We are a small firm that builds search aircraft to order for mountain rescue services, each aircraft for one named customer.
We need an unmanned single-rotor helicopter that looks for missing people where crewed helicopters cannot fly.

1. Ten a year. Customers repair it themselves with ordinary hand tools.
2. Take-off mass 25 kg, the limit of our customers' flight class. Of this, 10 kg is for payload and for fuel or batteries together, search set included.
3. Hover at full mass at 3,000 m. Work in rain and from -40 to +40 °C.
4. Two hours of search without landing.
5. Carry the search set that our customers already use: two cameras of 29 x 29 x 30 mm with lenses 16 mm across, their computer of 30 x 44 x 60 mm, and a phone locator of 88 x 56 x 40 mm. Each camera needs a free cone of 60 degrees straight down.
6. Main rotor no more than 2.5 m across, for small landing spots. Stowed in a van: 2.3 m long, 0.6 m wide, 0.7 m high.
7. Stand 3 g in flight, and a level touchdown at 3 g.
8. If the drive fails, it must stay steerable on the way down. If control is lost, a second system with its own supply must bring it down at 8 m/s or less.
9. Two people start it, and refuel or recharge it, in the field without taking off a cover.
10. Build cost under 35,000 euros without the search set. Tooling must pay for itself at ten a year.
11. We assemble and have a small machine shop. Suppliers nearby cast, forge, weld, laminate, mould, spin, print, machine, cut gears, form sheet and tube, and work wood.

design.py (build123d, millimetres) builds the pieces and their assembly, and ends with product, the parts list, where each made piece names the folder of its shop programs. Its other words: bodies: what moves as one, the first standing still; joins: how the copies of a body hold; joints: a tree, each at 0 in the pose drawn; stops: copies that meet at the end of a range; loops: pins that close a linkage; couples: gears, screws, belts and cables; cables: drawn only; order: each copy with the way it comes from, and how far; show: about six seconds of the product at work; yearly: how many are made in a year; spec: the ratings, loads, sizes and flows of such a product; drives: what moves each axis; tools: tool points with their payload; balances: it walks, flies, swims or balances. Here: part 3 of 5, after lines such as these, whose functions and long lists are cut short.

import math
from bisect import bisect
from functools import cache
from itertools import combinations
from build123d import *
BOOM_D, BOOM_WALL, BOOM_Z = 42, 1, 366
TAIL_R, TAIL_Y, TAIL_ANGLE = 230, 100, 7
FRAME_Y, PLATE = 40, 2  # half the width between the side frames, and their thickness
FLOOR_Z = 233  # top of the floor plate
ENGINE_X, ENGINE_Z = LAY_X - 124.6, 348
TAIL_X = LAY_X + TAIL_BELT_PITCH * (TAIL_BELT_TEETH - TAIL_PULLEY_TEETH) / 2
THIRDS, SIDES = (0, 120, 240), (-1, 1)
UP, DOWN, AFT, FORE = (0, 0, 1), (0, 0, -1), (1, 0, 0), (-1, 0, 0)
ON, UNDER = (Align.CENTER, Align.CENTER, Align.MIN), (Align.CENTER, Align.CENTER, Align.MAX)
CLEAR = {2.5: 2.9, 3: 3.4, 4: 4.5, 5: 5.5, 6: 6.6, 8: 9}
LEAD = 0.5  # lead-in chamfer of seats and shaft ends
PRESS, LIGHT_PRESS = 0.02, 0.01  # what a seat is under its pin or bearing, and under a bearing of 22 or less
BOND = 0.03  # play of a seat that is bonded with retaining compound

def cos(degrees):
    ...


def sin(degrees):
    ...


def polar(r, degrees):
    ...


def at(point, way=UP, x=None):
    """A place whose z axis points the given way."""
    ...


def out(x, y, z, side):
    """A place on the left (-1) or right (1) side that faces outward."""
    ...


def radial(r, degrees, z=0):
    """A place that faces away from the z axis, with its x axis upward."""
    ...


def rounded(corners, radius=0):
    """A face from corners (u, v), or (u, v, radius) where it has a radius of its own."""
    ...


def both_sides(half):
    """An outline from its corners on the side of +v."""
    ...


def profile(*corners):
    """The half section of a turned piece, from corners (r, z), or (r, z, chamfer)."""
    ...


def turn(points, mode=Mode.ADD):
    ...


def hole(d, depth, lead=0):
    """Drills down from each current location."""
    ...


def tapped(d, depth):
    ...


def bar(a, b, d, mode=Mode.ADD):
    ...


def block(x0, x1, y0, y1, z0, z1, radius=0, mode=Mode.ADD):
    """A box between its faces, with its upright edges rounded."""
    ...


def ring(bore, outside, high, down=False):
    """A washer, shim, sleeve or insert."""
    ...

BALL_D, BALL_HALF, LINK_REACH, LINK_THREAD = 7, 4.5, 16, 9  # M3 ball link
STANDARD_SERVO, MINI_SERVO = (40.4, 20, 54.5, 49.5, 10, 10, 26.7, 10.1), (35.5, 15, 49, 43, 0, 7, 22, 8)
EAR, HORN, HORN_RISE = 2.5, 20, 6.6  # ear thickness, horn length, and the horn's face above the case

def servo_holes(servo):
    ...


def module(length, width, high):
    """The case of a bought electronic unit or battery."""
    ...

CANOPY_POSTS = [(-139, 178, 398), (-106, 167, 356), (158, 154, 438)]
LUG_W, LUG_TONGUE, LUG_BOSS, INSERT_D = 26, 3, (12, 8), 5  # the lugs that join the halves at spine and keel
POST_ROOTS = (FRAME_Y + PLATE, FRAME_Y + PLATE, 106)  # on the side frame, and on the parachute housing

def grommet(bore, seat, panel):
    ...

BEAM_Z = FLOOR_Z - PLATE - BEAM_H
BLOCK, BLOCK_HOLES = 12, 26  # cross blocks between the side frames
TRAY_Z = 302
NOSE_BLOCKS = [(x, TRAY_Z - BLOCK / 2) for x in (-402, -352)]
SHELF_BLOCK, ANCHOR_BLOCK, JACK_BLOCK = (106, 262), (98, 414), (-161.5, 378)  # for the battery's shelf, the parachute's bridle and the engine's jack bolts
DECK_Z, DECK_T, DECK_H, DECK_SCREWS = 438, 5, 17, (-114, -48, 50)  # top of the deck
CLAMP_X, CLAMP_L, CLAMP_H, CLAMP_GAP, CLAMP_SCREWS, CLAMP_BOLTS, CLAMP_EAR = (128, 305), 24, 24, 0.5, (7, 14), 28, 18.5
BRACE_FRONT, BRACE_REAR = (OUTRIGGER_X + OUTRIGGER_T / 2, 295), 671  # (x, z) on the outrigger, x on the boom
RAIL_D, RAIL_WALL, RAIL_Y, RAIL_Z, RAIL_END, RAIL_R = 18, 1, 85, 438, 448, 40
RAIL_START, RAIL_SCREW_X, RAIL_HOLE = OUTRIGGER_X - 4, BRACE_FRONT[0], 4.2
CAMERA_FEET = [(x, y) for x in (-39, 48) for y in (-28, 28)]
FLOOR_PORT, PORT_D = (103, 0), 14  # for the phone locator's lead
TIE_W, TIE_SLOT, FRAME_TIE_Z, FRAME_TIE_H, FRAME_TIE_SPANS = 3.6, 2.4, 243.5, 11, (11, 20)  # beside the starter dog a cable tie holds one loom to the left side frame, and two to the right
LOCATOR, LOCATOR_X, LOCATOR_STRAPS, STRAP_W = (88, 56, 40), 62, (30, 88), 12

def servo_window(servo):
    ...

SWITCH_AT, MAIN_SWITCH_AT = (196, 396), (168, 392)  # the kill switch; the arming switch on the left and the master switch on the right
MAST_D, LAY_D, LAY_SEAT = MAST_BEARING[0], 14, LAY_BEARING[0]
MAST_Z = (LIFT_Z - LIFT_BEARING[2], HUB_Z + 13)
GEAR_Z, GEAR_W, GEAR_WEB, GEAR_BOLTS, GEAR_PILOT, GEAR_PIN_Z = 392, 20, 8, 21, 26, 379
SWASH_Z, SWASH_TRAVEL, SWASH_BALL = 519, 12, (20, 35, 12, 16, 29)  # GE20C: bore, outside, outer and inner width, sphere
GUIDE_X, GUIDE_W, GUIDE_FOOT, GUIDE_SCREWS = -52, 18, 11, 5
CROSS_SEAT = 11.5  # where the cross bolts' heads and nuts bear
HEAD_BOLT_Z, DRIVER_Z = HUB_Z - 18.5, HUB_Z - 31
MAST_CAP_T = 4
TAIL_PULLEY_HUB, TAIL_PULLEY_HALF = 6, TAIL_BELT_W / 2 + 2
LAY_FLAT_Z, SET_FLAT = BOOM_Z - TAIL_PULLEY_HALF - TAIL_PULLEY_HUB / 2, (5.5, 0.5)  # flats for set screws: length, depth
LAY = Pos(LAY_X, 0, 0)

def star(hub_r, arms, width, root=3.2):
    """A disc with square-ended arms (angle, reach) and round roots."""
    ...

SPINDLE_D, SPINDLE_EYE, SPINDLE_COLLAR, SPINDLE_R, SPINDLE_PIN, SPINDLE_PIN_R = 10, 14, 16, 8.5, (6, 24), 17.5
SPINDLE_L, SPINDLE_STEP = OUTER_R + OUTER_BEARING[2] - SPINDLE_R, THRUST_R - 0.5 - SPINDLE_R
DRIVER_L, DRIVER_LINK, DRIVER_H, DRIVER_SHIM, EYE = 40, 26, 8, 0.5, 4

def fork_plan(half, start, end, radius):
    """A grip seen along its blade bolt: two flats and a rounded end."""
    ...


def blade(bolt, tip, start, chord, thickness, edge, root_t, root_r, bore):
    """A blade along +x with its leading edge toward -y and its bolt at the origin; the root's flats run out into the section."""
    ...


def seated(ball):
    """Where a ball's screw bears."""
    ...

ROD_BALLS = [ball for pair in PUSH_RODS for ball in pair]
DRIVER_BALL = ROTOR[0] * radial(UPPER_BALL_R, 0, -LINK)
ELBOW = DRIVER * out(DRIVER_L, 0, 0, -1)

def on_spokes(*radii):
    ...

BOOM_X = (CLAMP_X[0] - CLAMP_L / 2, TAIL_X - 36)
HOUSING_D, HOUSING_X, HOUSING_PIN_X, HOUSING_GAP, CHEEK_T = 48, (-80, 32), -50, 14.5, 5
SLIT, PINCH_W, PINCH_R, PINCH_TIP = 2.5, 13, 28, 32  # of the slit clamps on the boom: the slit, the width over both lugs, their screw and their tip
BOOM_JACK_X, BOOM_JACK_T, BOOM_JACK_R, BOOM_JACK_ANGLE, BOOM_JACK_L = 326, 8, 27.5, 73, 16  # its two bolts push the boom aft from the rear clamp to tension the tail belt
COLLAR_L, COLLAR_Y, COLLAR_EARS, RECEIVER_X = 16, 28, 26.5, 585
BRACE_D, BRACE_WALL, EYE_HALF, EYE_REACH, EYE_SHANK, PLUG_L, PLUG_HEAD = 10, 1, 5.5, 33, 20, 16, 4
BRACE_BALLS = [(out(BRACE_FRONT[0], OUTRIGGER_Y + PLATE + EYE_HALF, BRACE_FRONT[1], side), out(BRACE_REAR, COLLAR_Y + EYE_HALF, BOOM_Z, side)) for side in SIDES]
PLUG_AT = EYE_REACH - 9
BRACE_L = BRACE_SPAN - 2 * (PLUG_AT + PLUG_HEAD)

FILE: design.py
def make_boom():
    length = BOOM_X[1] - BOOM_X[0]
    with BuildPart() as boom:
        bar((0, 0, 0), (length, 0, 0), BOOM_D)
        bar((0, 0, 0), (length, 0, 0), BOOM_D - 2 * BOOM_WALL, Mode.SUBTRACT)
        bar((TAIL_X + HOUSING_PIN_X - BOOM_X[0], -BOOM_D, 0), (TAIL_X + HOUSING_PIN_X - BOOM_X[0], BOOM_D, 0), 3.3, Mode.SUBTRACT)
    return boom.part


def pinch(start, end, screw):
    """Slits a clamp through its lugs on the side of +x, and gives them their screw's holes."""
    block(BOOM_D / 2 - 2, PINCH_TIP + 1, -SLIT / 2, SLIT / 2, start, end, mode=Mode.SUBTRACT)
    for side, d in zip(SIDES, (CLEAR[4], 4)):
        with Locations(out(PINCH_R, PINCH_W / 2, screw, side)):
            hole(d, PINCH_W / 2)


def make_boom_jack():
    """Its z axis runs aft along the boom and its x axis upward."""
    angles = (BOOM_JACK_ANGLE, BOOM_JACK_ANGLE + 180)
    with BuildPart() as jack:
        with BuildSketch():
            add(star(HOUSING_D / 2, [(0, PINCH_TIP)], PINCH_W, 1.6))
            add(star(HOUSING_D / 2, [(a, PINCH_TIP) for a in angles], 9, 1.6))
            Circle(BOOM_D / 2, mode=Mode.SUBTRACT)
            with Locations(*[polar(BOOM_JACK_R, a) for a in angles]):
                Circle(2, mode=Mode.SUBTRACT)
        extrude(amount=BOOM_JACK_T / 2, both=True)
        pinch(-BOOM_JACK_T, BOOM_JACK_T, 0)
    return jack.part


@cache
def make_brace():
    with BuildPart() as brace:
        Cylinder(BRACE_D / 2, BRACE_L, align=ON)
        Cylinder(BRACE_D / 2 - BRACE_WALL, BRACE_L, align=ON, mode=Mode.SUBTRACT)
    return brace.part


PLUG_PROFILE = profile((2.5, 0), (BRACE_D / 2, 0, LEAD), (BRACE_D / 2, PLUG_HEAD), (BRACE_D / 2 - BRACE_WALL - 0.05, PLUG_HEAD), (BRACE_D / 2 - BRACE_WALL - 0.05, PLUG_L, LEAD), (2.5, PLUG_L))


@cache
def make_brace_plug():
    with BuildPart() as plug:
        turn(PLUG_PROFILE)
    return plug.part


@cache
def make_brace_eye():
    """Male rod end M5; its shank points to +x."""
    with BuildPart() as eye:
        Cylinder(9, 6)
        bar((7, 0, 0), (EYE_REACH, 0, 0), 5)
        Sphere(5.58, mode=Mode.SUBTRACT)
    return eye.part


@cache
def make_brace_collar():
    """The right half; the left is the same, turned over."""
    with BuildPart() as collar:
        with BuildSketch(Plane.YZ):
            add(rounded(both_sides([(CLAMP_GAP, COLLAR_EARS + 4.5, 1), (6.5, COLLAR_EARS + 4.5, 1), (6.5, 23.5, 3.2), (19, 18, 22), (COLLAR_Y, 6, 4)])))
            Circle(BOOM_D / 2, mode=Mode.SUBTRACT)
        extrude(amount=COLLAR_L / 2, both=True)
        for z, d in ((COLLAR_EARS + 0.7, CLEAR[3]), (-COLLAR_EARS - 0.7, 3)):
            with Locations(out(0, 12, z, 1)):
                hole(d, 12)
        with Locations(out(0, COLLAR_Y, 0, 1)):
            hole(5, 9)
    return collar.part


def make_receiver_collar():
    with BuildPart() as collar:
        bar((-8, 0, 0), (8, 0, 0), BOOM_D + 5)
        block(-16, 16, -16, 16, 14, 24, 4)
        bar((-20, 0, 0), (20, 0, 0), BOOM_D + 0.3, Mode.SUBTRACT)
    return collar.part


TIE_X, LEAD_D = (450, 520, 750, 860, 980, 1100, 1220), 2.6


@cache
def make_cable_tie():
    """Holds three leads under the boom."""
    with BuildPart() as tie:
        for grow, mode in ((0.8, Mode.ADD), (0, Mode.SUBTRACT)):
            with BuildSketch(Plane.YZ):
                Circle(BOOM_D / 2 + grow)
                add(rounded(both_sides([(-16, 13.6 + 1.4 * grow), (-BOOM_D / 2 - LEAD_D - 0.4 - grow, 4.6 + 0.4 * grow)])).rotate(Axis.Z, 90))
            extrude(amount=1.8, both=True, mode=mode)
    return tie.part


def make_rail():
    with BuildPart() as rail:
        with BuildLine() as path:
            FilletPolyline((RAIL_START, -RAIL_Y), (RAIL_END, -RAIL_Y), (RAIL_END, RAIL_Y), (RAIL_START, RAIL_Y), radius=RAIL_R)
        with BuildSketch(Plane((RAIL_START, -RAIL_Y, 0), z_dir=AFT)):
            Circle(RAIL_D / 2)
            Circle(RAIL_D / 2 - RAIL_WALL, mode=Mode.SUBTRACT)
        sweep(path=path.wire())
        with Locations(*[(RAIL_SCREW_X, side * RAIL_Y, RAIL_D / 2) for side in SIDES]):
            hole(RAIL_HOLE, RAIL_D / 2)
    return rail.part


CRADLE_X, CRADLE_L, CRADLE_EYE_X = 364, 26, 380
AERIAL_ROOT, AERIAL_WAY, AERIAL_L, AERIAL_D = (CRADLE_X, 50, 384), (-2, 7, -6), 172, 9
AERIALS = [at((AERIAL_ROOT[0], side * AERIAL_ROOT[1], AERIAL_ROOT[2]), (AERIAL_WAY[0], side * AERIAL_WAY[1], AERIAL_WAY[2])) for side in SIDES]


def make_cradle():
    """A ring that the boom slides in when its belt is tensioned, with a lattice arm to each rail and a socket for each rod aerial."""
    rise = RAIL_Z - BOOM_Z
    with BuildPart() as cradle:
        bar((-CRADLE_L / 2, 0, 0), (CRADLE_L / 2, 0, 0), BOOM_D + 7)
        with BuildSketch(Plane.YZ):
            for k in SIDES:
                add(rounded([(k * 10, -20), (k * (RAIL_Y + 8), rise - 8), (k * (RAIL_Y - 6), rise + 9), (0, 22)]))
                add([rounded([(k * u, v) for u, v in window], 1.5) for window in ([(27, 6), (44, 24), (21, 26)], [(46, 30), (44, 44), (24, 31)], [(51, 32), (72, 56), (49, 47)])], mode=Mode.SUBTRACT)
        extrude(amount=6, both=True)
        for k, aerial in zip(SIDES, AERIALS):
            bar((-8, k * RAIL_Y, rise), (CRADLE_EYE_X - CRADLE_X + 6, k * RAIL_Y, rise), RAIL_D + 7)
            bar((-20, k * RAIL_Y, rise), (40, k * RAIL_Y, rise), RAIL_D + 0.3, Mode.SUBTRACT)
            with Locations(Pos(-CRADLE_X, 0, -BOOM_Z) * aerial):
                Cylinder(7, 18, align=UNDER)
                hole(AERIAL_D + 0.2, 10)
                hole(3, 22)
        bar((-20, 0, 0), (20, 0, 0), BOOM_D + 0.5, Mode.SUBTRACT)
    return cradle.part


@cache
def make_aerial():
    with BuildPart() as aerial:
        turn(profile((0, -10), (AERIAL_D / 2, -10), (AERIAL_D / 2, 30), (3, AERIAL_L, 1.2), (0, AERIAL_L)))
    return aerial.part


CHUTE_X, CHUTE_Y, CHUTE_Z, CHUTE_WALL, CHUTE_R, CHUTE_LUGS, LID_L = (148, 390), 68, (451, 507), 1.5, 14, (CANOPY_POSTS[2][0], 330), 14
LAUNCHER_PORT, LAUNCHER_BOOT = out(316, CHUTE_Y, CHUTE_Z[0] + 19, -1), (0, -13, 4.5)  # the elbow plug of the launcher's release, and the end of its boot
BRIDLE_PORT = (CHUTE_X[1] + 4, 12)  # (x, y) in the lid's top
SHEAR_PIN = (1.5, 3)  # two of them hold the lid with 100 N, until the launcher shears them
SHEAR_PINS = [out(CHUTE_X[1] - 5, CHUTE_Y + 1.6, sum(CHUTE_Z) / 2 + side * 11.5, side) for side in SIDES]


def chute_section(inset):
    return Plane.YZ * rounded([(inset - CHUTE_Y, CHUTE_Z[0] + inset), (CHUTE_Y - inset, CHUTE_Z[0] + inset), (CHUTE_Y - inset, CHUTE_Z[1] - inset), (inset - CHUTE_Y, CHUTE_Z[1] - inset)], CHUTE_R - inset)

def make_parachute_housing():
    with BuildPart() as housing:
        extrude(Pos(CHUTE_X[0], 0, 0) * chute_section(0), CHUTE_X[1] - CHUTE_X[0], AFT)
        for k in SIDES:
            for x in CHUTE_LUGS:
                bar((x - 9, k * RAIL_Y, RAIL_Z), (x + 9, k * RAIL_Y, RAIL_Z), RAIL_D + 7)
                extrude(Plane.YZ.offset(x) * rounded([(k * 50, CHUTE_Z[0] + 1), (k * RAIL_Y, RAIL_Z - 10), (k * (RAIL_Y + 8), RAIL_Z + 6), (k * (CHUTE_Y - 1), CHUTE_Z[0] + 22)]), 4, both=True)
            with Locations(out(CHUTE_LUGS[0], POST_ROOTS[2], RAIL_Z, k)):
                Cylinder(6, 14, align=UNDER)
                hole(INSERT_D, 7.5)
            bar((CHUTE_X[0], k * RAIL_Y, RAIL_Z), (CHUTE_X[1], k * RAIL_Y, RAIL_Z), RAIL_D + 0.3, Mode.SUBTRACT)
        extrude(Pos(CHUTE_X[0] + CHUTE_WALL, 0, 0) * chute_section(CHUTE_WALL), CHUTE_X[1] - CHUTE_X[0], AFT, mode=Mode.SUBTRACT)
        with Locations(LAUNCHER_PORT):
            hole(8, CHUTE_WALL)
        for k in SIDES:  # beads that the lid snaps over; their ramps let the launcher push it off
            extrude(Plane.XY.offset(sum(CHUTE_Z) / 2) * rounded([(CHUTE_X[1] - 8, k * (CHUTE_Y - 0.5)), (CHUTE_X[1] - 6.5, k * (CHUTE_Y + 1)), (CHUTE_X[1] - 5, k * (CHUTE_Y + 1)), (CHUTE_X[1] - 1, k * (CHUTE_Y - 0.5))]), 8, both=True)
        with Locations(*SHEAR_PINS):
            hole(SHEAR_PIN[0] + 0.5, 4)
    return housing.part


def make_parachute_lid():
    with BuildPart() as lid:
        extrude(Pos(CHUTE_X[1] - 11, 0, 0) * chute_section(-1.6), LID_L + 11, AFT)
        fillet(lid.faces().sort_by(Axis.X)[-1].edges(), 9)
        extrude(Pos(CHUTE_X[1] - 11, 0, 0) * chute_section(-0.3), 11, AFT, mode=Mode.SUBTRACT)
        extrude(Pos(CHUTE_X[1], 0, 0) * chute_section(CHUTE_WALL + 1), LID_L - 3, AFT, mode=Mode.SUBTRACT)
        block(CHUTE_X[1] - 7.3, CHUTE_X[1] - 1, -CHUTE_Y - 2, CHUTE_Y + 2, sum(CHUTE_Z) / 2 - 8.5, sum(CHUTE_Z) / 2 + 8.5, mode=Mode.SUBTRACT)
        with Locations((*BRIDLE_PORT, CHUTE_Z[1] + 2)):
            hole(6, 6)
        with Locations(*SHEAR_PINS):
            hole(SHEAR_PIN[0] + 0.05, 4)
    return lid.part


def make_launcher_plug():
    with BuildPart() as plug:
        turn(profile((0, -CHUTE_WALL), (4.5, -CHUTE_WALL), (4.5, 0), (5.5, 0), (5.5, 9, 1.5), (0, 9)))
        bar((0, 0, LAUNCHER_BOOT[2]), LAUNCHER_BOOT, 6)
    return plug.part


def make_parachute():
    with BuildPart() as pack:
        extrude(Pos(CHUTE_X[0] + CHUTE_WALL, 0, 0) * chute_section(CHUTE_WALL + 0.1), CHUTE_X[1] - CHUTE_X[0] - CHUTE_WALL - 0.1, AFT)
    return pack.part


BOOM = Pos(0, 0, BOOM_Z)
BOOM_JACK = BOOM * at((BOOM_JACK_X, 0, 0), AFT, UP)
BOOM_JACK_PINCH = BOOM_JACK * out(PINCH_R, PINCH_W / 2, 0, -1)
BOOM_JACK_BOLTS, BOOM_JACK_NUTS = ([BOOM_JACK * Pos(*polar(BOOM_JACK_R, BOOM_JACK_ANGLE + a), z) for a in (0, 180)] for z in (CLAMP_X[1] + CLAMP_L / 2 + BOOM_JACK_L - BOOM_JACK_X, BOOM_JACK_T / 2))
BRACE_COLLARS = [BOOM * Pos(BRACE_REAR, 0, 0) * Rot(turned, 0, 0) for turned in (180, 0)]
COLLAR_SCREWS = [collar * out(0, 6.5, COLLAR_EARS + 0.7, 1) for collar in BRACE_COLLARS]
BRACE_AXES = [at(a.position, b.position - a.position) for pair in BRACE_BALLS for a, b in (pair, pair[::-1])]
BRACE_EYES = [at(axis.position, axis.z_axis.direction.cross(Vector(0, 1, 0)).cross(axis.z_axis.direction), axis.z_axis.direction) for axis in BRACE_AXES]
BRACE_NUTS = [axis * at((0, 0, PLUG_AT), DOWN) for axis in BRACE_AXES]
BRACE_SCREWS = [ball * Pos(0, 0, EYE_HALF) for pair in BRACE_BALLS for ball in pair]

# ---------------------------------------------------------------- tail rotor
TAIL_BEARING, TAIL_FLANGE, SLIDER_BEARING = (8, 16, 5), 1, (12, 21, 5)  # F688, 6801
TAIL_GRIP_BEARING, TAIL_THRUST = (8, 16, 5), (8, 16, 5)  # 688, and F8-16M: 3.4 kN static for a pull of 1.5 kN
TAIL_SHAFT_D, TAIL_SHAFT_Y, TAIL_HUB_L, TAIL_HUB_FLAT = TAIL_BEARING[0], (-HOUSING_GAP - CHEEK_T, TAIL_Y + 7), 14, 15
TAIL_SHIM, TAIL_WEB = 0.5, 6
TAIL_GRIP_R, TAIL_NECK_D, TAIL_GRIP_D, TAIL_GRIP_FLAT, TAIL_FORK_R, TAIL_BOLT_R, TAIL_ROOT_T, TAIL_BORE = TAIL_HUB_FLAT + TAIL_SHIM, 21, 23, 10, 38.5, 53, 5, 4.1
TAIL_THRUST_R = TAIL_GRIP_R + TAIL_GRIP_BEARING[2] + TAIL_WEB
TAIL_OUTER_R = TAIL_THRUST_R + TAIL_THRUST[2] + TAIL_SHIM
# Each grip turns on a hollow steel spindle, which a screw draws into a reamed seat of the hub
TAIL_SPINDLE_D, TAIL_SPINDLE_BORE, TAIL_PILOT, TAIL_COLLAR = TAIL_GRIP_BEARING[0], 5.2, 3, (10.5, 2.5)
TAIL_SPINDLE_R = TAIL_HUB_FLAT - TAIL_PILOT
TAIL_SPINDLE_L = TAIL_OUTER_R + TAIL_GRIP_BEARING[2] - TAIL_SPINDLE_R
TAIL_FORK_GAP, TAIL_FORK_SEAT, ROOT_BUSH_D, ROOT_SPIGOT = 16.2, 10.5, 13, 7  # the gap is wider than the bearings' bore, so both ears keep their flat faces; two bushes fill it
TAIL_BALL_R, TAIL_BALL_Y = TAIL_THRUST_R - TAIL_WEB / 2, TAIL_GRIP_FLAT + BALL_HALF
SPIDER_Y, SPIDER_H, SLIDER_RING_Y = TAIL_Y - DRIVER_LINK, 7, 62
TAIL_HORN, TAIL_ROD_DROP, RING_FACE = 18, 25, 17
TAIL_BLADE = (TAIL_BOLT_R, TAIL_R, (62, 86), 26, 3.8, 0.8, TAIL_ROOT_T, 8, ROOT_SPIGOT + 0.1)
TAIL = Pos(TAIL_X, 0, BOOM_Z)
TAIL_AXIS = TAIL * at((0, 0, 0), (0, 1, 0), (cos(TAIL_ANGLE), 0, sin(TAIL_ANGLE)))  # z along the shaft, x along the first blade
TAIL_ROTOR = [TAIL_AXIS * Pos(0, 0, TAIL_Y) * Rot(0, 0, a) for a in THIRDS]
TAIL_SERVO = TAIL * at((-RING_FACE - BALL_HALF - TAIL_HORN, 0, -TAIL_ROD_DROP - EYE / 2 - HORN_RISE - MINI_SERVO[5]), UP, AFT)
HOUSING_BORE = (36, -24)  # for the belt: diameter and floor
HOUSING_LUG, HOUSING_SLIT = 12, 34  # the lengths of the lugs and the slit under its sleeve, which clamps the boom; two screws pin it as well
HOUSING_PROFILE = profile((BOOM_D / 2 + 0.05, HOUSING_X[0], LEAD), (HOUSING_D / 2, HOUSING_X[0]), (HOUSING_D / 2, HOUSING_X[1]), (0, HOUSING_X[1]), (0, HOUSING_BORE[1]),
                          (HOUSING_BORE[0] / 2, HOUSING_BORE[1]), (HOUSING_BORE[0] / 2, BOOM_X[1] - TAIL_X), (BOOM_D / 2 + 0.05, BOOM_X[1] - TAIL_X))


def make_tail_housing():
    """Its z axis runs aft along the boom and its y axis along the tail shaft."""
    outside = HOUSING_GAP + CHEEK_T
    with BuildPart() as housing:
        turn(HOUSING_PROFILE)
        with BuildSketch(Plane.XY.offset(HOUSING_X[0])):
            add(star(HOUSING_D / 2, [(0, PINCH_TIP)], PINCH_W, 1.6))
            Circle(HOUSING_D / 2 - 1, mode=Mode.SUBTRACT)
        extrude(amount=HOUSING_LUG)
        pinch(HOUSING_X[0] - 1, HOUSING_X[0] + HOUSING_SLIT, HOUSING_X[0] + HOUSING_LUG / 2)
        for k in SIDES:
            block(-HOUSING_D, HOUSING_D, *sorted((k * outside, k * HOUSING_D)), -32, HOUSING_X[1], mode=Mode.SUBTRACT)
        extrude(Plane.XZ * rounded(both_sides([(HOUSING_X[0] - 1, HOUSING_D), (-32, HOUSING_D), (-32, 19.5, 5.5), (8, 19.5, 30), (HOUSING_X[1] - 0.5, 9, 6)])).rotate(Axis.Z, 90), HOUSING_D, both=True, mode=Mode.INTERSECT)
        extrude(Plane.YZ * rounded([(-HOUSING_GAP, -29), (HOUSING_GAP, -29), (HOUSING_GAP, 24), (-HOUSING_GAP, 24)], 5.5), HOUSING_D, both=True, mode=Mode.SUBTRACT)
        for z, d in ((0, TAIL_BEARING[1] - LIGHT_PRESS), (-17, 10), (16, 7)):
            bar((0, -HOUSING_D, z), (0, HOUSING_D, z), d, Mode.SUBTRACT)
        with Locations(*[out(0, HOUSING_D / 2, HOUSING_PIN_X, k) for k in SIDES]):
            hole(3, 4)
    return housing.part


TAIL_SHAFT_L = TAIL_SHAFT_Y[1] - TAIL_SHAFT_Y[0]
OVERHANG_D = 10  # the shaft is thicker from its right bearing to the hub, so that it turns well under its whirling speed
TAIL_SHOULDERS = (HOUSING_GAP - TAIL_FLANGE + TAIL_BEARING[2] - TAIL_SHAFT_Y[0], TAIL_SHAFT_L - TAIL_HUB_L)
TAIL_SHAFT_PROFILE = profile((0, 0), (TAIL_SHAFT_D / 2, 0, LEAD), (TAIL_SHAFT_D / 2, TAIL_SHOULDERS[0]), (OVERHANG_D / 2, TAIL_SHOULDERS[0], 0.2), (OVERHANG_D / 2, TAIL_SHOULDERS[1], 0.3),
                             (TAIL_SHAFT_D / 2, TAIL_SHOULDERS[1]), (TAIL_SHAFT_D / 2, TAIL_SHAFT_L, LEAD), (0, TAIL_SHAFT_L))
TAIL_FLATS = (TAIL_PULLEY_HALF + TAIL_PULLEY_HUB / 2, TAIL_Y - 3)


def make_tail_shaft():
    """Its flats, for the set screws of pulley and hub, face -x."""
    with BuildPart() as shaft:
        turn(TAIL_SHAFT_PROFILE)
        with Locations(*[radial(TAIL_SHAFT_D / 2 - SET_FLAT[1], 180, y - TAIL_SHAFT_Y[0]) for y in TAIL_FLATS]):
            Box(SET_FLAT[0], TAIL_SHAFT_D, TAIL_SHAFT_D, align=ON, mode=Mode.SUBTRACT)
    return shaft.part


def make_tail_hub():
    with BuildPart() as hub:
        extrude(star(9, [(a, TAIL_HUB_FLAT) for a in THIRDS], 13), TAIL_HUB_L / 2, both=True)
        with Locations(at((0, 0, -TAIL_HUB_L / 2), DOWN)):
            hole(TAIL_SHAFT_D, TAIL_HUB_L, LEAD)
        with Locations(*[radial(TAIL_HUB_FLAT, a) for a in THIRDS]):
            hole(TAIL_SPINDLE_D, TAIL_PILOT)
            hole(5, TAIL_HUB_FLAT - 3)
        with Locations(radial(TAIL_HUB_FLAT, 180, TAIL_FLATS[1] - TAIL_Y)):
            hole(4, TAIL_HUB_FLAT - 3)
    return hub.part


TAIL_SPINDLE_PROFILE = profile((TAIL_SPINDLE_BORE / 2, 0), (TAIL_SPINDLE_D / 2, 0, LEAD), (TAIL_SPINDLE_D / 2, TAIL_SPINDLE_L), (TAIL_COLLAR[0] / 2, TAIL_SPINDLE_L),
                               (TAIL_COLLAR[0] / 2, TAIL_SPINDLE_L + TAIL_COLLAR[1], 0.3), (TAIL_SPINDLE_BORE / 2, TAIL_SPINDLE_L + TAIL_COLLAR[1]))


@cache
def make_tail_spindle():
    with BuildPart() as spindle:
        turn(TAIL_SPINDLE_PROFILE)
    return spindle.part


TAIL_GRIP_END, TAIL_GRIP_SEAT, TAIL_MOUTH, TAIL_WEB_BORE = TAIL_BOLT_R + 7, TAIL_GRIP_BEARING[1] - LIGHT_PRESS, TAIL_GRIP_BEARING[1] + 0.1, 11
TAIL_GRIP_PROFILE = profile((TAIL_GRIP_SEAT / 2, TAIL_GRIP_R, LEAD), (TAIL_NECK_D / 2, TAIL_GRIP_R, LEAD), (TAIL_NECK_D / 2, TAIL_FORK_R - 6), (TAIL_GRIP_D / 2, TAIL_FORK_R - 1), (TAIL_GRIP_D / 2, TAIL_GRIP_END),
                            (TAIL_MOUTH / 2, TAIL_GRIP_END), (TAIL_MOUTH / 2, TAIL_FORK_R - 0.5), (TAIL_GRIP_SEAT / 2, TAIL_FORK_R - 1), (TAIL_GRIP_SEAT / 2, TAIL_THRUST_R), (TAIL_WEB_BORE / 2, TAIL_THRUST_R),
                            (TAIL_WEB_BORE / 2, TAIL_THRUST_R - TAIL_WEB), (TAIL_GRIP_SEAT / 2, TAIL_THRUST_R - TAIL_WEB))


@cache
def make_tail_grip():
    """Its z axis runs outward and its x axis along the blade bolt."""
    half = TAIL_FORK_GAP / 2
    with BuildPart() as grip:
        turn(TAIL_GRIP_PROFILE)
        extrude(fork_plan(TAIL_GRIP_FLAT, TAIL_GRIP_R, TAIL_GRIP_END, 3.5), TAIL_GRIP_D, both=True, mode=Mode.INTERSECT)
        extrude(Plane.XZ * rounded([(-half, TAIL_FORK_R, 3.2), (half, TAIL_FORK_R, 3.2), (half, TAIL_GRIP_END + 1), (-half, TAIL_GRIP_END + 1)]), TAIL_GRIP_D, both=True, mode=Mode.SUBTRACT)
        with Locations(*[radial(TAIL_GRIP_D / 2, a, TAIL_BOLT_R) for a in (0, 180)]):
            Box(2 * (TAIL_GRIP_END - TAIL_BOLT_R), TAIL_GRIP_D, TAIL_GRIP_D / 2 - TAIL_FORK_SEAT, align=UNDER, mode=Mode.SUBTRACT)
            hole(TAIL_BORE, TAIL_GRIP_D / 2)
        with Locations(radial(TAIL_GRIP_FLAT, -90, TAIL_BALL_R)):
            hole(3, TAIL_GRIP_FLAT - 3)
    return grip.part


@cache
def make_tail_blade():
    return blade(*TAIL_BLADE)


ROOT_BUSH_T = (TAIL_FORK_GAP - TAIL_ROOT_T) / 2
ROOT_BUSH_PROFILE = profile((TAIL_BORE / 2, 0.1 - TAIL_ROOT_T / 2), (ROOT_SPIGOT / 2, 0.1 - TAIL_ROOT_T / 2, 0.3), (ROOT_SPIGOT / 2, 0), (ROOT_BUSH_D / 2, 0), (ROOT_BUSH_D / 2, ROOT_BUSH_T, 0.3), (TAIL_BORE / 2, ROOT_BUSH_T))


@cache
def make_root_bush():
    """One is bonded into each face of a tail blade's root; they carry its pull to the bolt next to the ears, which clamp them."""
    with BuildPart() as bush:
        turn(ROOT_BUSH_PROFILE)
    return bush.part


SLIDER_LOW, SLIDER_BORE = SLIDER_RING_Y - SLIDER_BEARING[2] / 2 - SPIDER_Y, OVERHANG_D + 0.05
SLIDER_NOSE, SPIDER_R = 32, 29  # the sleeve's length beyond its bearing, which keeps it from cocking; the disc that the spider is milled from
SLIDER_SHOULDER_R, SPIDER_HUB_R = SLIDER_BEARING[0] / 2 + 1.2, SLIDER_BEARING[0] / 2 + 2
SLIDER_PROFILE = profile((SLIDER_BORE / 2, SLIDER_LOW - SLIDER_NOSE), ((SLIDER_BEARING[0] - BOND) / 2, SLIDER_LOW - SLIDER_NOSE, 0.3), ((SLIDER_BEARING[0] - BOND) / 2, SLIDER_LOW + SLIDER_BEARING[2]),
                         (SLIDER_SHOULDER_R, SLIDER_LOW + SLIDER_BEARING[2]), (SLIDER_SHOULDER_R, -SPIDER_H / 2),
                         (SPIDER_R, -SPIDER_H / 2), (SPIDER_R, SPIDER_H / 2), (SLIDER_BORE / 2, SPIDER_H / 2, LEAD))


def make_pitch_slider():
    """A bronze sleeve with a three-armed spider."""
    face = TAIL_BALL_R - EYE / 2
    arm = rounded([(-2, 2), (3, -2), (face, TAIL_BALL_Y - 4.5, 2), (face, TAIL_BALL_Y + 3.5, 1), (face - 6.5, TAIL_BALL_Y + 3.5, 2)])
    spider = Face(Wire.make_circle(SPIDER_HUB_R)).fuse(*[Rot(0, 0, a) * arm for a in THIRDS]).faces()[0]
    with BuildPart() as slider:
        turn(SLIDER_PROFILE)
        extrude(spider.fillet_2d(5.2, [v for v in spider.vertices() if abs(math.hypot(v.X, v.Y) - SPIDER_HUB_R) < 1e-3 and abs(v.Y) > 1e-3]), 60, both=True, mode=Mode.INTERSECT)
        with Locations(*[Rot(0, 0, a) * at((face, TAIL_BALL_Y, 0), AFT) for a in THIRDS]):
            hole(3, 11)
    return slider.part


def make_slider_ring():
    """Its z axis runs along the tail shaft and its y axis downward."""
    half, r = SLIDER_BEARING[2] / 2, SLIDER_BEARING[1] / 2 + 3
    with BuildPart() as piece:
        with BuildSketch(Plane.XY.offset(-half - 1)):
            add(rounded([(-r, -r, r - 0.1), (r, -r, r - 0.1), (r, 9, r - 0.1), (-7, TAIL_ROD_DROP - 4, 4), (-7, TAIL_ROD_DROP + 4, 2), (-RING_FACE, TAIL_ROD_DROP + 4, 1), (-RING_FACE, TAIL_ROD_DROP - 6, 4), (-r, 6, 10)]))
        extrude(amount=2 * half + 2)
        with Locations(at((0, 0, -half - 1), DOWN)):
            hole(SLIDER_BEARING[1] + BOND, 2 * half + 1, LEAD)
            hole(SLIDER_BEARING[1] - 3, 2 * half + 2)
        with Locations(at((-RING_FACE, TAIL_ROD_DROP, 0), FORE)):
            hole(3, 9)
    return piece.part


BRACKET_T, SHELF_T, LIGHT_SPOT = 3, 6, (-92, 0, -52)


def make_tail_bracket():
    """Cups the tail housing's sleeve and frames the servo."""
    servo = Pos(TAIL_SERVO.position - TAIL.position)
    x, _, z = servo.position
    front, rear, low = LIGHT_SPOT[0], x + 16, z - MINI_SERVO[6] - 1
    cheek = rounded([(HOUSING_PIN_X - 8, 7, 5), (HOUSING_PIN_X + 8, 7, 5), (HOUSING_PIN_X + 8, -22), (rear, z), (rear, low), (front, low), (front, -26), (HOUSING_PIN_X - 16, -22)], 2)
    with BuildPart() as bracket:
        for k in SIDES:
            extrude(Plane.XZ.offset(-k * (HOUSING_D + BRACKET_T) / 2) * (cheek - rounded([(front + 5, low + 4), (rear - 5, low + 4), (rear - 5, z - 7), (front + 5, z - 7)], 2)), BRACKET_T / 2, both=True)
            block(HOUSING_PIN_X - 8, HOUSING_PIN_X + 8, *sorted((k * 11, k * HOUSING_D / 2)), -25, -6)
        bar((HOUSING_PIN_X - 9, 0, -0.2), (HOUSING_PIN_X + 9, 0, -0.2), HOUSING_D - 0.02, Mode.SUBTRACT)
        block(front, rear, -HOUSING_D / 2, HOUSING_D / 2, z - SHELF_T, z)
        block(front, front + BRACKET_T, -HOUSING_D / 2, HOUSING_D / 2, low + 2, -28)
        extrude(servo * servo_window(MINI_SERVO), SHELF_T + 1, both=True, mode=Mode.SUBTRACT)
        with Locations(servo), Locations(*servo_holes(MINI_SERVO)):
            hole(2.3, SHELF_T)
        bar((HOUSING_PIN_X, -HOUSING_D, 0), (HOUSING_PIN_X, HOUSING_D, 0), CLEAR[3], Mode.SUBTRACT)
        for y, d in ((-12, 5.1), (12, 8)):  # for the position light, and for the leads
            bar((front, y, LIGHT_SPOT[2]), (front + BRACKET_T, y, LIGHT_SPOT[2]), d, Mode.SUBTRACT)
    return bracket.part


@cache
def make_light():
    with BuildPart() as lamp:
        Cylinder(2.9, 1, align=ON)
        Cylinder(2.5, 6.1, align=ON)
        with Locations((0, 0, 6.1)):
            Sphere(2.5)
        Box(3, 0.5, 4, align=UNDER)
    return lamp.part


TAIL_SPOKES = [rotor * radial(0, 0) for rotor in TAIL_ROTOR]


def on_tail_spokes(*radii):
    return [spoke * Pos(0, 0, r) for spoke in TAIL_SPOKES for r in radii]


def on_tail_shaft(y, way=UP):
    return TAIL_AXIS * at((0, 0, y), way, AFT)


TAIL_BEARINGS = [on_tail_shaft(k * (HOUSING_GAP - TAIL_FLANGE), (0, 0, k)) for k in SIDES]
TAIL_SET = TAIL_AXIS * Rot(0, 0, THIRDS[1])  # turns the set screws toward the housing's open top
TAIL_PULLEY = TAIL_SET * at((0, 0, 0), DOWN, FORE)
TAIL_BALLS = [rotor * out(TAIL_BALL_R, TAIL_BALL_Y, 0, 1) for rotor in TAIL_ROTOR]
TAIL_LINKS = [rotor * at((TAIL_BALL_R, TAIL_BALL_Y, 0), (0, 1, 0), DOWN) for rotor in TAIL_ROTOR]
TAIL_EYES = [rotor * at((TAIL_BALL_R, TAIL_BALL_Y, -DRIVER_LINK), AFT) for rotor in TAIL_ROTOR]
TAIL_BOLTS = [rotor * Pos(TAIL_BOLT_R, 0, TAIL_FORK_SEAT) for rotor in TAIL_ROTOR]
TAIL_NUTS = [rotor * at((TAIL_BOLT_R, 0, -TAIL_FORK_SEAT), DOWN) for rotor in TAIL_ROTOR]
ROOT_BUSHES = [rotor * at((TAIL_BOLT_R, 0, k * TAIL_ROOT_T / 2), (0, 0, k)) for rotor in TAIL_ROTOR for k in SIDES]
HOUSING = TAIL * at((0, 0, 0), AFT, DOWN)
HOUSING_PINCH = HOUSING * out(PINCH_R, PINCH_W / 2, HOUSING_X[0] + HOUSING_LUG / 2, -1)
RING_BALL = TAIL * at((-RING_FACE - BALL_HALF, SLIDER_RING_Y, -TAIL_ROD_DROP), FORE, (0, -1, 0))
ROD_EYE = TAIL * Pos(-RING_FACE - BALL_HALF, 0, -TAIL_ROD_DROP)
EYE_PIVOTS = [ELBOW, *TAIL_EYES, ROD_EYE]
SINGLE_BALLS = [DRIVER_BALL, *TAIL_BALLS, RING_BALL]
TAIL_SERVO_SCREWS = [TAIL_SERVO * Pos(x, y, EAR) for x, y in servo_holes(MINI_SERVO)]
BRACKET_SCREWS = [TAIL * out(HOUSING_PIN_X, HOUSING_D / 2 + BRACKET_T, 0, side) for side in SIDES]
SET_SCREWS = [LAY * radial(LAY_D / 2 - SET_FLAT[1] + 6, 0, LAY_FLAT_Z), *(TAIL_SET * radial(TAIL_SHAFT_D / 2 - SET_FLAT[1] + 6, 180, y) for y in TAIL_FLATS)]
LIGHT = TAIL * at((LIGHT_SPOT[0] + BRACKET_T + 1, -12, LIGHT_SPOT[2]), FORE)


# ---------------------------------------------------------------- avionics and payload
TRAY_FEET = [(x, side * BLOCK_HOLES) for x, _ in NOSE_BLOCKS for side in SIDES]
STANDOFF, BUFFER_H = 30, 15
ISOLATOR_H, ISOLATOR_END, ROPE_D, ROPE_R = 25, (8, 6), 0.6, 10  # wire-rope isolator: height, flats and height of its ends, rope, radius of its bows
BATTERY, BATTERY_X, SHELF_Z = (38, 70, 38), 77, SHELF_BLOCK[1] + BLOCK / 2  # four 18650 cells, far from the silencers; they draw out aft
RADAR, RADAR_X = (20, 44, 14), -424
BOX, BOX_X, BOX_WALL, BOX_FLOOR, BOX_LAND, BOX_PORT = (86, 116, 38), -387, 2, 2, 9, (24, 26, PORT_D)  # three ports for the looms: pitch, height, bore
BOX_Z = TRAY_Z + PLATE + STANDOFF + ISOLATOR_H
BOX_FEET = [*((2 * BOX_X - NOSE_BLOCKS[1][0], side * 34) for side in SIDES), *TRAY_FEET[2:]]  # evenly about the box's middle, so that it sits level; the front pair stands beside the radar
BOARD, BOARD_CORNER, BOARD_HOLES, LID_HOLES = (78, 98, 1.6), 3, (34, 45), (39, 54)
PLUGS = {  # where the leads plug into the board
    "Battery": (22, 44), "Generator": (10, 44), "Image computer": (17, 35.5), "Phone locator": (31, 35.5), "Swash 1": (-11, 20), "Swash 2": (3, 20), "Swash 3": (17, 20),
    "Tail servo": (31, 20), "Throttle servo": (11.5, 4.5), "Kill switch": (22, 4.5), "Ignition": (32.5, 4.5), "Front receiver": (11.5, -6.5), "Traffic": (21.8, -6.5), "Radar": (32, -6.5),
    "Rear receiver": (11.5, -14.5), "Left radio": (21.8, -14.5), "Right radio": (32, -14.5), "Flight computer": (16, -22.5), "Rotor speed": (32.5, -22.5), "Position light": (33, -30),
    "Launcher": (18, -35), "Arming switch": (18, -43.5), "Backup battery": (-23, -35.5),
}
CAMERA, CAMERA_X, CAMERA_Y, LENS, CAMERA_TAPS = (29, 29, 30), -20, 16, (16, 22), 10.5  # the locator lies outside their 60 degrees of view
COMPUTER, COMPUTER_X, CAMERA_Z = (30, 44, 60), 34, FLOOR_Z + BUFFER_H + PLATE
HEADER, HEADER_X = (34, 46), -104


def corners_of(x, y):
    return [(a * x, b * y) for a in SIDES for b in SIDES]


TRAY_PLAN = [(-437, 28, 5), (-424, FRAME_Y + PLATE, 20), (-344, FRAME_Y + PLATE, 4)]


def make_nose_tray():
    with BuildPart() as tray:
        with BuildSketch():
            add(rounded(both_sides(TRAY_PLAN)))
            add(rounded(both_sides([(RADAR_X - 6, 16), (RADAR_X + 6, 16)]), 3), mode=Mode.SUBTRACT)  # the radar looks through this
            with Locations(*TRAY_FEET, *BOX_FEET[:2]):
                Circle(CLEAR[4] / 2, mode=Mode.SUBTRACT)
            add(rounded(both_sides([(NOSE_BLOCKS[0][0] + 9, 36), (NOSE_BLOCKS[1][0] - 9, 36)]), 6), mode=Mode.SUBTRACT)
        extrude(amount=PLATE)
    return tray.part


def make_battery_shelf():
    with BuildPart() as shelf:
        with BuildSketch():
            add(rounded(both_sides([(BATTERY_X - BATTERY[0] / 2, BATTERY[1] / 2), (SHELF_BLOCK[0] + BLOCK / 2, BATTERY[1] / 2)]), 4))
            with Locations((BATTERY_X + BATTERY[0] / 2 + 0.4, 0)):
                SlotCenterToCenter(STRAP_W, 2.4, rotation=90, mode=Mode.SUBTRACT)
            with Locations(*[(SHELF_BLOCK[0], side * BLOCK_HOLES) for side in SIDES]):
                Circle(CLEAR[4] / 2, mode=Mode.SUBTRACT)
        extrude(amount=PLATE)
    return shelf.part


@cache
def make_standoff():
    with BuildPart() as standoff:
        with BuildSketch():
            RegularPolygon(3.5, 6, major_radius=False)
        extrude(amount=STANDOFF)
        Cylinder(2, 8, align=UNDER)
        with Locations((0, 0, STANDOFF)):
            hole(4, 12)
    return standoff.part


@cache
def make_isolator():
    """Four bows of wire rope between a foot with a stud and a head with a tapped hole, each held by a thin spanner; drawn as it stands under its load."""
    flats, high = ISOLATOR_END
    with BuildPart() as isolator:
        with BuildSketch(Plane.YZ.offset(ISOLATOR_H / 2 - ROPE_R)), Locations((0, ISOLATOR_H / 2 - ROPE_R)):
            Circle(ROPE_D / 2)
        bow = revolve(axis=Axis((ISOLATOR_H / 2 - ROPE_R, 0, ISOLATOR_H / 2), (0, -1, 0)), revolution_arc=180, mode=Mode.PRIVATE)
        with BuildSketch(Plane.XY, Plane.XY.offset(ISOLATOR_H - high)):
            RegularPolygon(flats / 2, 6, major_radius=False)
        extrude(amount=high)
        with PolarLocations(0, 4, 45):
            add(bow)
        Cylinder(2, 10, align=UNDER)
        with Locations((0, 0, ISOLATOR_H)):
            hole(4, 5)
    return isolator.part


def box_pocket(x, y):
    """The inside of the box, less what is left standing beyond (x, y) in each corner."""
    length, width = BOX[0] / 2 - BOX_WALL, BOX[1] / 2 - BOX_WALL
    return rounded(both_sides([(-length, y), (-x, y, 1.5), (-x, width), (x, width), (x, y, 1.5), (length, y)]), 4.2)


def make_avionics_box():
    length, width, high = BOX
    with BuildPart() as box:
        block(-length / 2, length / 2, -width / 2, width / 2, 0, high, 4)
        extrude(Pos(0, 0, BOX_LAND) * box_pocket(LID_HOLES[0] - 4, LID_HOLES[1] - 4), high, UP, mode=Mode.SUBTRACT)
        extrude(Pos(0, 0, BOX_FLOOR) * box_pocket(BOARD_HOLES[0] - 5, BOARD_HOLES[1] - 4), high, UP, mode=Mode.SUBTRACT)
        with Locations(*[(x - BOX_X, y, BOX_FLOOR) for x, y in BOX_FEET]):
            hole(CLEAR[4], BOX_FLOOR)
        with Locations(*[(x, y, BOX_LAND) for x, y in corners_of(*BOARD_HOLES)]):
            hole(3, BOX_LAND)
        with Locations(*[(x, y, high) for x, y in corners_of(*LID_HOLES)]):
            tapped(3, 8)
        with Locations(*[at((length / 2, k * BOX_PORT[0], BOX_PORT[1]), AFT) for k in (-1, 0, 1)]):
            hole(BOX_PORT[2], BOX_WALL)
    return box.part


LOOM_D, NOZZLE_D, NOZZLE_L = 10, 12, 7


@cache
def make_box_grommet():
    """A cable tie draws its soft nozzle down on the loom, which seals the port and takes the pull off the plugs"""
    with BuildPart() as rubber:
        add(grommet(LOOM_D, BOX_PORT[2], BOX_WALL))
        add(Pos(0, 0, BOX_WALL) * ring(LOOM_D, NOZZLE_D, NOZZLE_L))
    return rubber.part


def make_box_lid():
    with BuildPart() as lid:
        block(-BOX[0] / 2, BOX[0] / 2, -BOX[1] / 2, BOX[1] / 2, 0, PLATE, 4)
        with Locations(*[(x, y, PLATE) for x, y in corners_of(*LID_HOLES)]):
            hole(CLEAR[3], PLATE)
    return lid.part


def make_power_board():
    length, width, thick = BOARD
    with BuildPart() as board:
        block(-length / 2, length / 2, -width / 2, width / 2, 0, thick, BOARD_CORNER)
        with Locations(*[(x, y, thick) for x, y in corners_of(*BOARD_HOLES)]):
            hole(3.2, thick)
    return board.part


UNIT_TAPS = [(CAMERA_TAPS, CAMERA_TAPS), (-CAMERA_TAPS, -CAMERA_TAPS)]
PAYLOAD_SPOTS = [(CAMERA_X, -CAMERA_Y), (CAMERA_X, CAMERA_Y), (COMPUTER_X, 0)]  # thermal camera, daylight camera, image computer


def make_camera_plate():
    with BuildPart() as plate:
        with BuildSketch():
            add(rounded(both_sides([(CAMERA_FEET[0][0] - 8, 35), (CAMERA_FEET[-1][0] + 8, 35)]), 6))
            with Locations(*CAMERA_FEET):
                Circle(CLEAR[4] / 2, mode=Mode.SUBTRACT)
            with Locations(*PAYLOAD_SPOTS[:2]):
                Circle(LENS[0] / 2 + 1, mode=Mode.SUBTRACT)
            with Locations(*PAYLOAD_SPOTS), Locations(*UNIT_TAPS):
                Circle(CLEAR[3] / 2, mode=Mode.SUBTRACT)
        extrude(amount=PLATE)
    return plate.part


@cache
def payload_unit(size, lens=None):
    with BuildPart() as unit:
        add(module(*size))
        if lens:
            turn(profile((0, 1 - lens[1]), (lens[0] / 2 - 2, 1 - lens[1]), (lens[0] / 2 - 2, -lens[1]), (lens[0] / 2, -lens[1], 0.5), (lens[0] / 2, 0), (0, 0)))
        with Locations(*[at((x, y, 0), DOWN) for x, y in UNIT_TAPS]):
            hole(3, 7)
    return unit.part


def make_header_tank():
    """With a felt filter; the two inlets lie about halfway up and the outlet at the top."""
    d, high = HEADER
    with BuildPart() as tank:
        turn(profile((0, 0), (d / 2, 0, 2), (d / 2, high, 4), (2.5, high), (2.5, high + 7), (0, high + 7)))
        bar((0, -d / 2 - 7, 26), (0, d / 2 + 7, 26), 5)
    return tank.part


def make_speed_sensor():
    with BuildPart() as sensor:
        turn(profile((0, GEAR_Z + GEAR_W + 2 - DECK_Z), (3.95, GEAR_Z + GEAR_W + 2 - DECK_Z, 0.5), (3.95, 0), (5.5, 0), (5.5, 5, 1), (0, 5)))
    return sensor.part


def make_kill_switch():
    with BuildPart() as switch:
        block(-6.5, 6.5, -4, 4, -12, -PLATE)
        block(-5, 5, -0.4, 0.4, -16, -12)
        turn([(0, -PLATE), (3, -PLATE), (3, 6), (1.35, 6), (1.65, 14.4), (1, 15.5), (0, 15.8)])
    return switch.part


@cache
def make_main_switch():
    with BuildPart() as switch:
        block(-14.5, 14.5, -7.5, 7.5, -19, -PLATE)
        for k in SIDES:
            block(k * 10 - 0.4, k * 10 + 0.4, -5.5, 5.5, -25, -19)
        turn([(0, -PLATE), (6, -PLATE), (6, 9), (2.2, 9), (2.2, 13), (3.5, 14), (3.5, 25), (2.5, 26), (0, 26)])
    return switch.part


@cache
def panel_nut(d, flats):
    with BuildPart() as nut:
        with BuildSketch():
            RegularPolygon(flats / 2, 6, major_radius=False)
            Circle(d / 2, mode=Mode.SUBTRACT)
        extrude(amount=2)
    return nut.part


AVIONICS = Pos(BOX_X, 0, BOX_Z)
TRAY_SCREWS = [Pos(x, y, TRAY_Z + PLATE) for x, y in TRAY_FEET[:2]]
STANDOFFS = [Pos(x, y, TRAY_Z + PLATE) for x, y in BOX_FEET]
STANDOFF_NUTS = [at((x, y, TRAY_Z), DOWN) for x, y in BOX_FEET[:2]]
BUFFERS = [Pos(x, y, FLOOR_Z) for x, y in CAMERA_FEET]
BOX_SCREWS = [Pos(x, y, BOX_Z + BOX_FLOOR) for x, y in BOX_FEET]
BOARD_SCREWS = [AVIONICS * Pos(x, y, BOX_LAND + BOARD[2]) for x, y in corners_of(*BOARD_HOLES)]
LID_SCREWS = [AVIONICS * Pos(x, y, BOX[2] + PLATE) for x, y in corners_of(*LID_HOLES)]
BOX_GROMMETS = [AVIONICS * at((BOX[0] / 2 - BOX_WALL, k * BOX_PORT[0], BOX_PORT[1]), AFT) for k in (-1, 0, 1)]
LOOM_TIES = [place * Pos(0, 0, BOX_WALL + NOZZLE_L - TIE_W - 1) for place in BOX_GROMMETS]
FRAME_TIES = [Pos(ENGINE_X, side * (FRAME_Y + PLATE - span / 2), FRAME_TIE_Z) for side, span in zip(SIDES, FRAME_TIE_SPANS)]
SHELF_SCREWS = [Pos(SHELF_BLOCK[0], side * BLOCK_HOLES, SHELF_Z + PLATE) for side in SIDES]
BUFFER_NUTS = [at((x, y, FLOOR_Z - PLATE), DOWN) for x, y in CAMERA_FEET]
PLATE_SCREWS = [Pos(x, y, CAMERA_Z) for x, y in CAMERA_FEET]
UNIT_SCREWS = [at((x + u, y + v, CAMERA_Z - PLATE), DOWN) for x, y in PAYLOAD_SPOTS for u, v in UNIT_TAPS]
LID_TOP, UNIT_X, UNIT_Z, RADIO_X, RADIO_Z = BOX_Z + BOX[2] + PLATE, -107, 402, 256, 384
BACKUP_X, FLIGHT_COMPUTER_AT = -150, (-14, -4)
FLIGHT_COMPUTER, RECEIVER, TRAFFIC, ENGINE_UNIT, BACKUP, RADIO = (44, 38, 12), (32, 32, 9), (32, 56, 12), (42, 28, 14), (22, 56, 14), (56, 36, 13)
RECEIVERS = [Pos(BOX_X - 20, 0, LID_TOP), BOOM * Pos(RECEIVER_X, 0, 24)]
ENGINE_UNITS = [out(UNIT_X, FRAME_Y + PLATE, UNIT_Z, side) for side in SIDES]  # ignition on the left, generator controller on the right
RADIOS = [out(RADIO_X, FRAME_Y + PLATE, RADIO_Z, side) for side in SIDES]
SWITCH = out(SWITCH_AT[0], FRAME_Y + PLATE, SWITCH_AT[1], -1)
MAIN_SWITCHES = [out(MAIN_SWITCH_AT[0], FRAME_Y + PLATE, MAIN_SWITCH_AT[1], side) for side in SIDES]
STRAP_H = FLOOR_Z - BEAM_Z + LOCATOR[2]

# ---------------------------------------------------------------- where the small parts go
BALL_SCREWS, SINGLE_SCREWS = [seated(ball) for ball in ROD_BALLS], [seated(ball) for ball in SINGLE_BALLS]

SPINDLE_WASHERS, SPINDLE_SCREWS = on_spokes(SPINDLE_R + SPINDLE_L), on_spokes(SPINDLE_R + SPINDLE_L + 1.6)
GEAR_BOLT, HEAD_BOLT = out(0, CROSS_SEAT, GEAR_PIN_Z, -1), Rot(0, 0, 180) * out(0, CROSS_SEAT, HEAD_BOLT_Z, -1)
GEAR_NUT, HEAD_NUT = (bolt * at((0, 0, -2 * CROSS_SEAT), DOWN) for bolt in (GEAR_BOLT, HEAD_BOLT))
GUIDE_BALL = radial(-GUIDE_X, 180, SWASH_Z)
MAST_SCREW = at((0, 0, MAST_Z[0] - MAST_CAP_T), DOWN)
PIVOT_SCREWS = [pivot * Pos(0, 0, EYE / 2) for pivot in EYE_PIVOTS]
TAIL_SPINDLE_SCREWS = on_tail_spokes(TAIL_SPINDLE_R + TAIL_SPINDLE_L + TAIL_COLLAR[1])
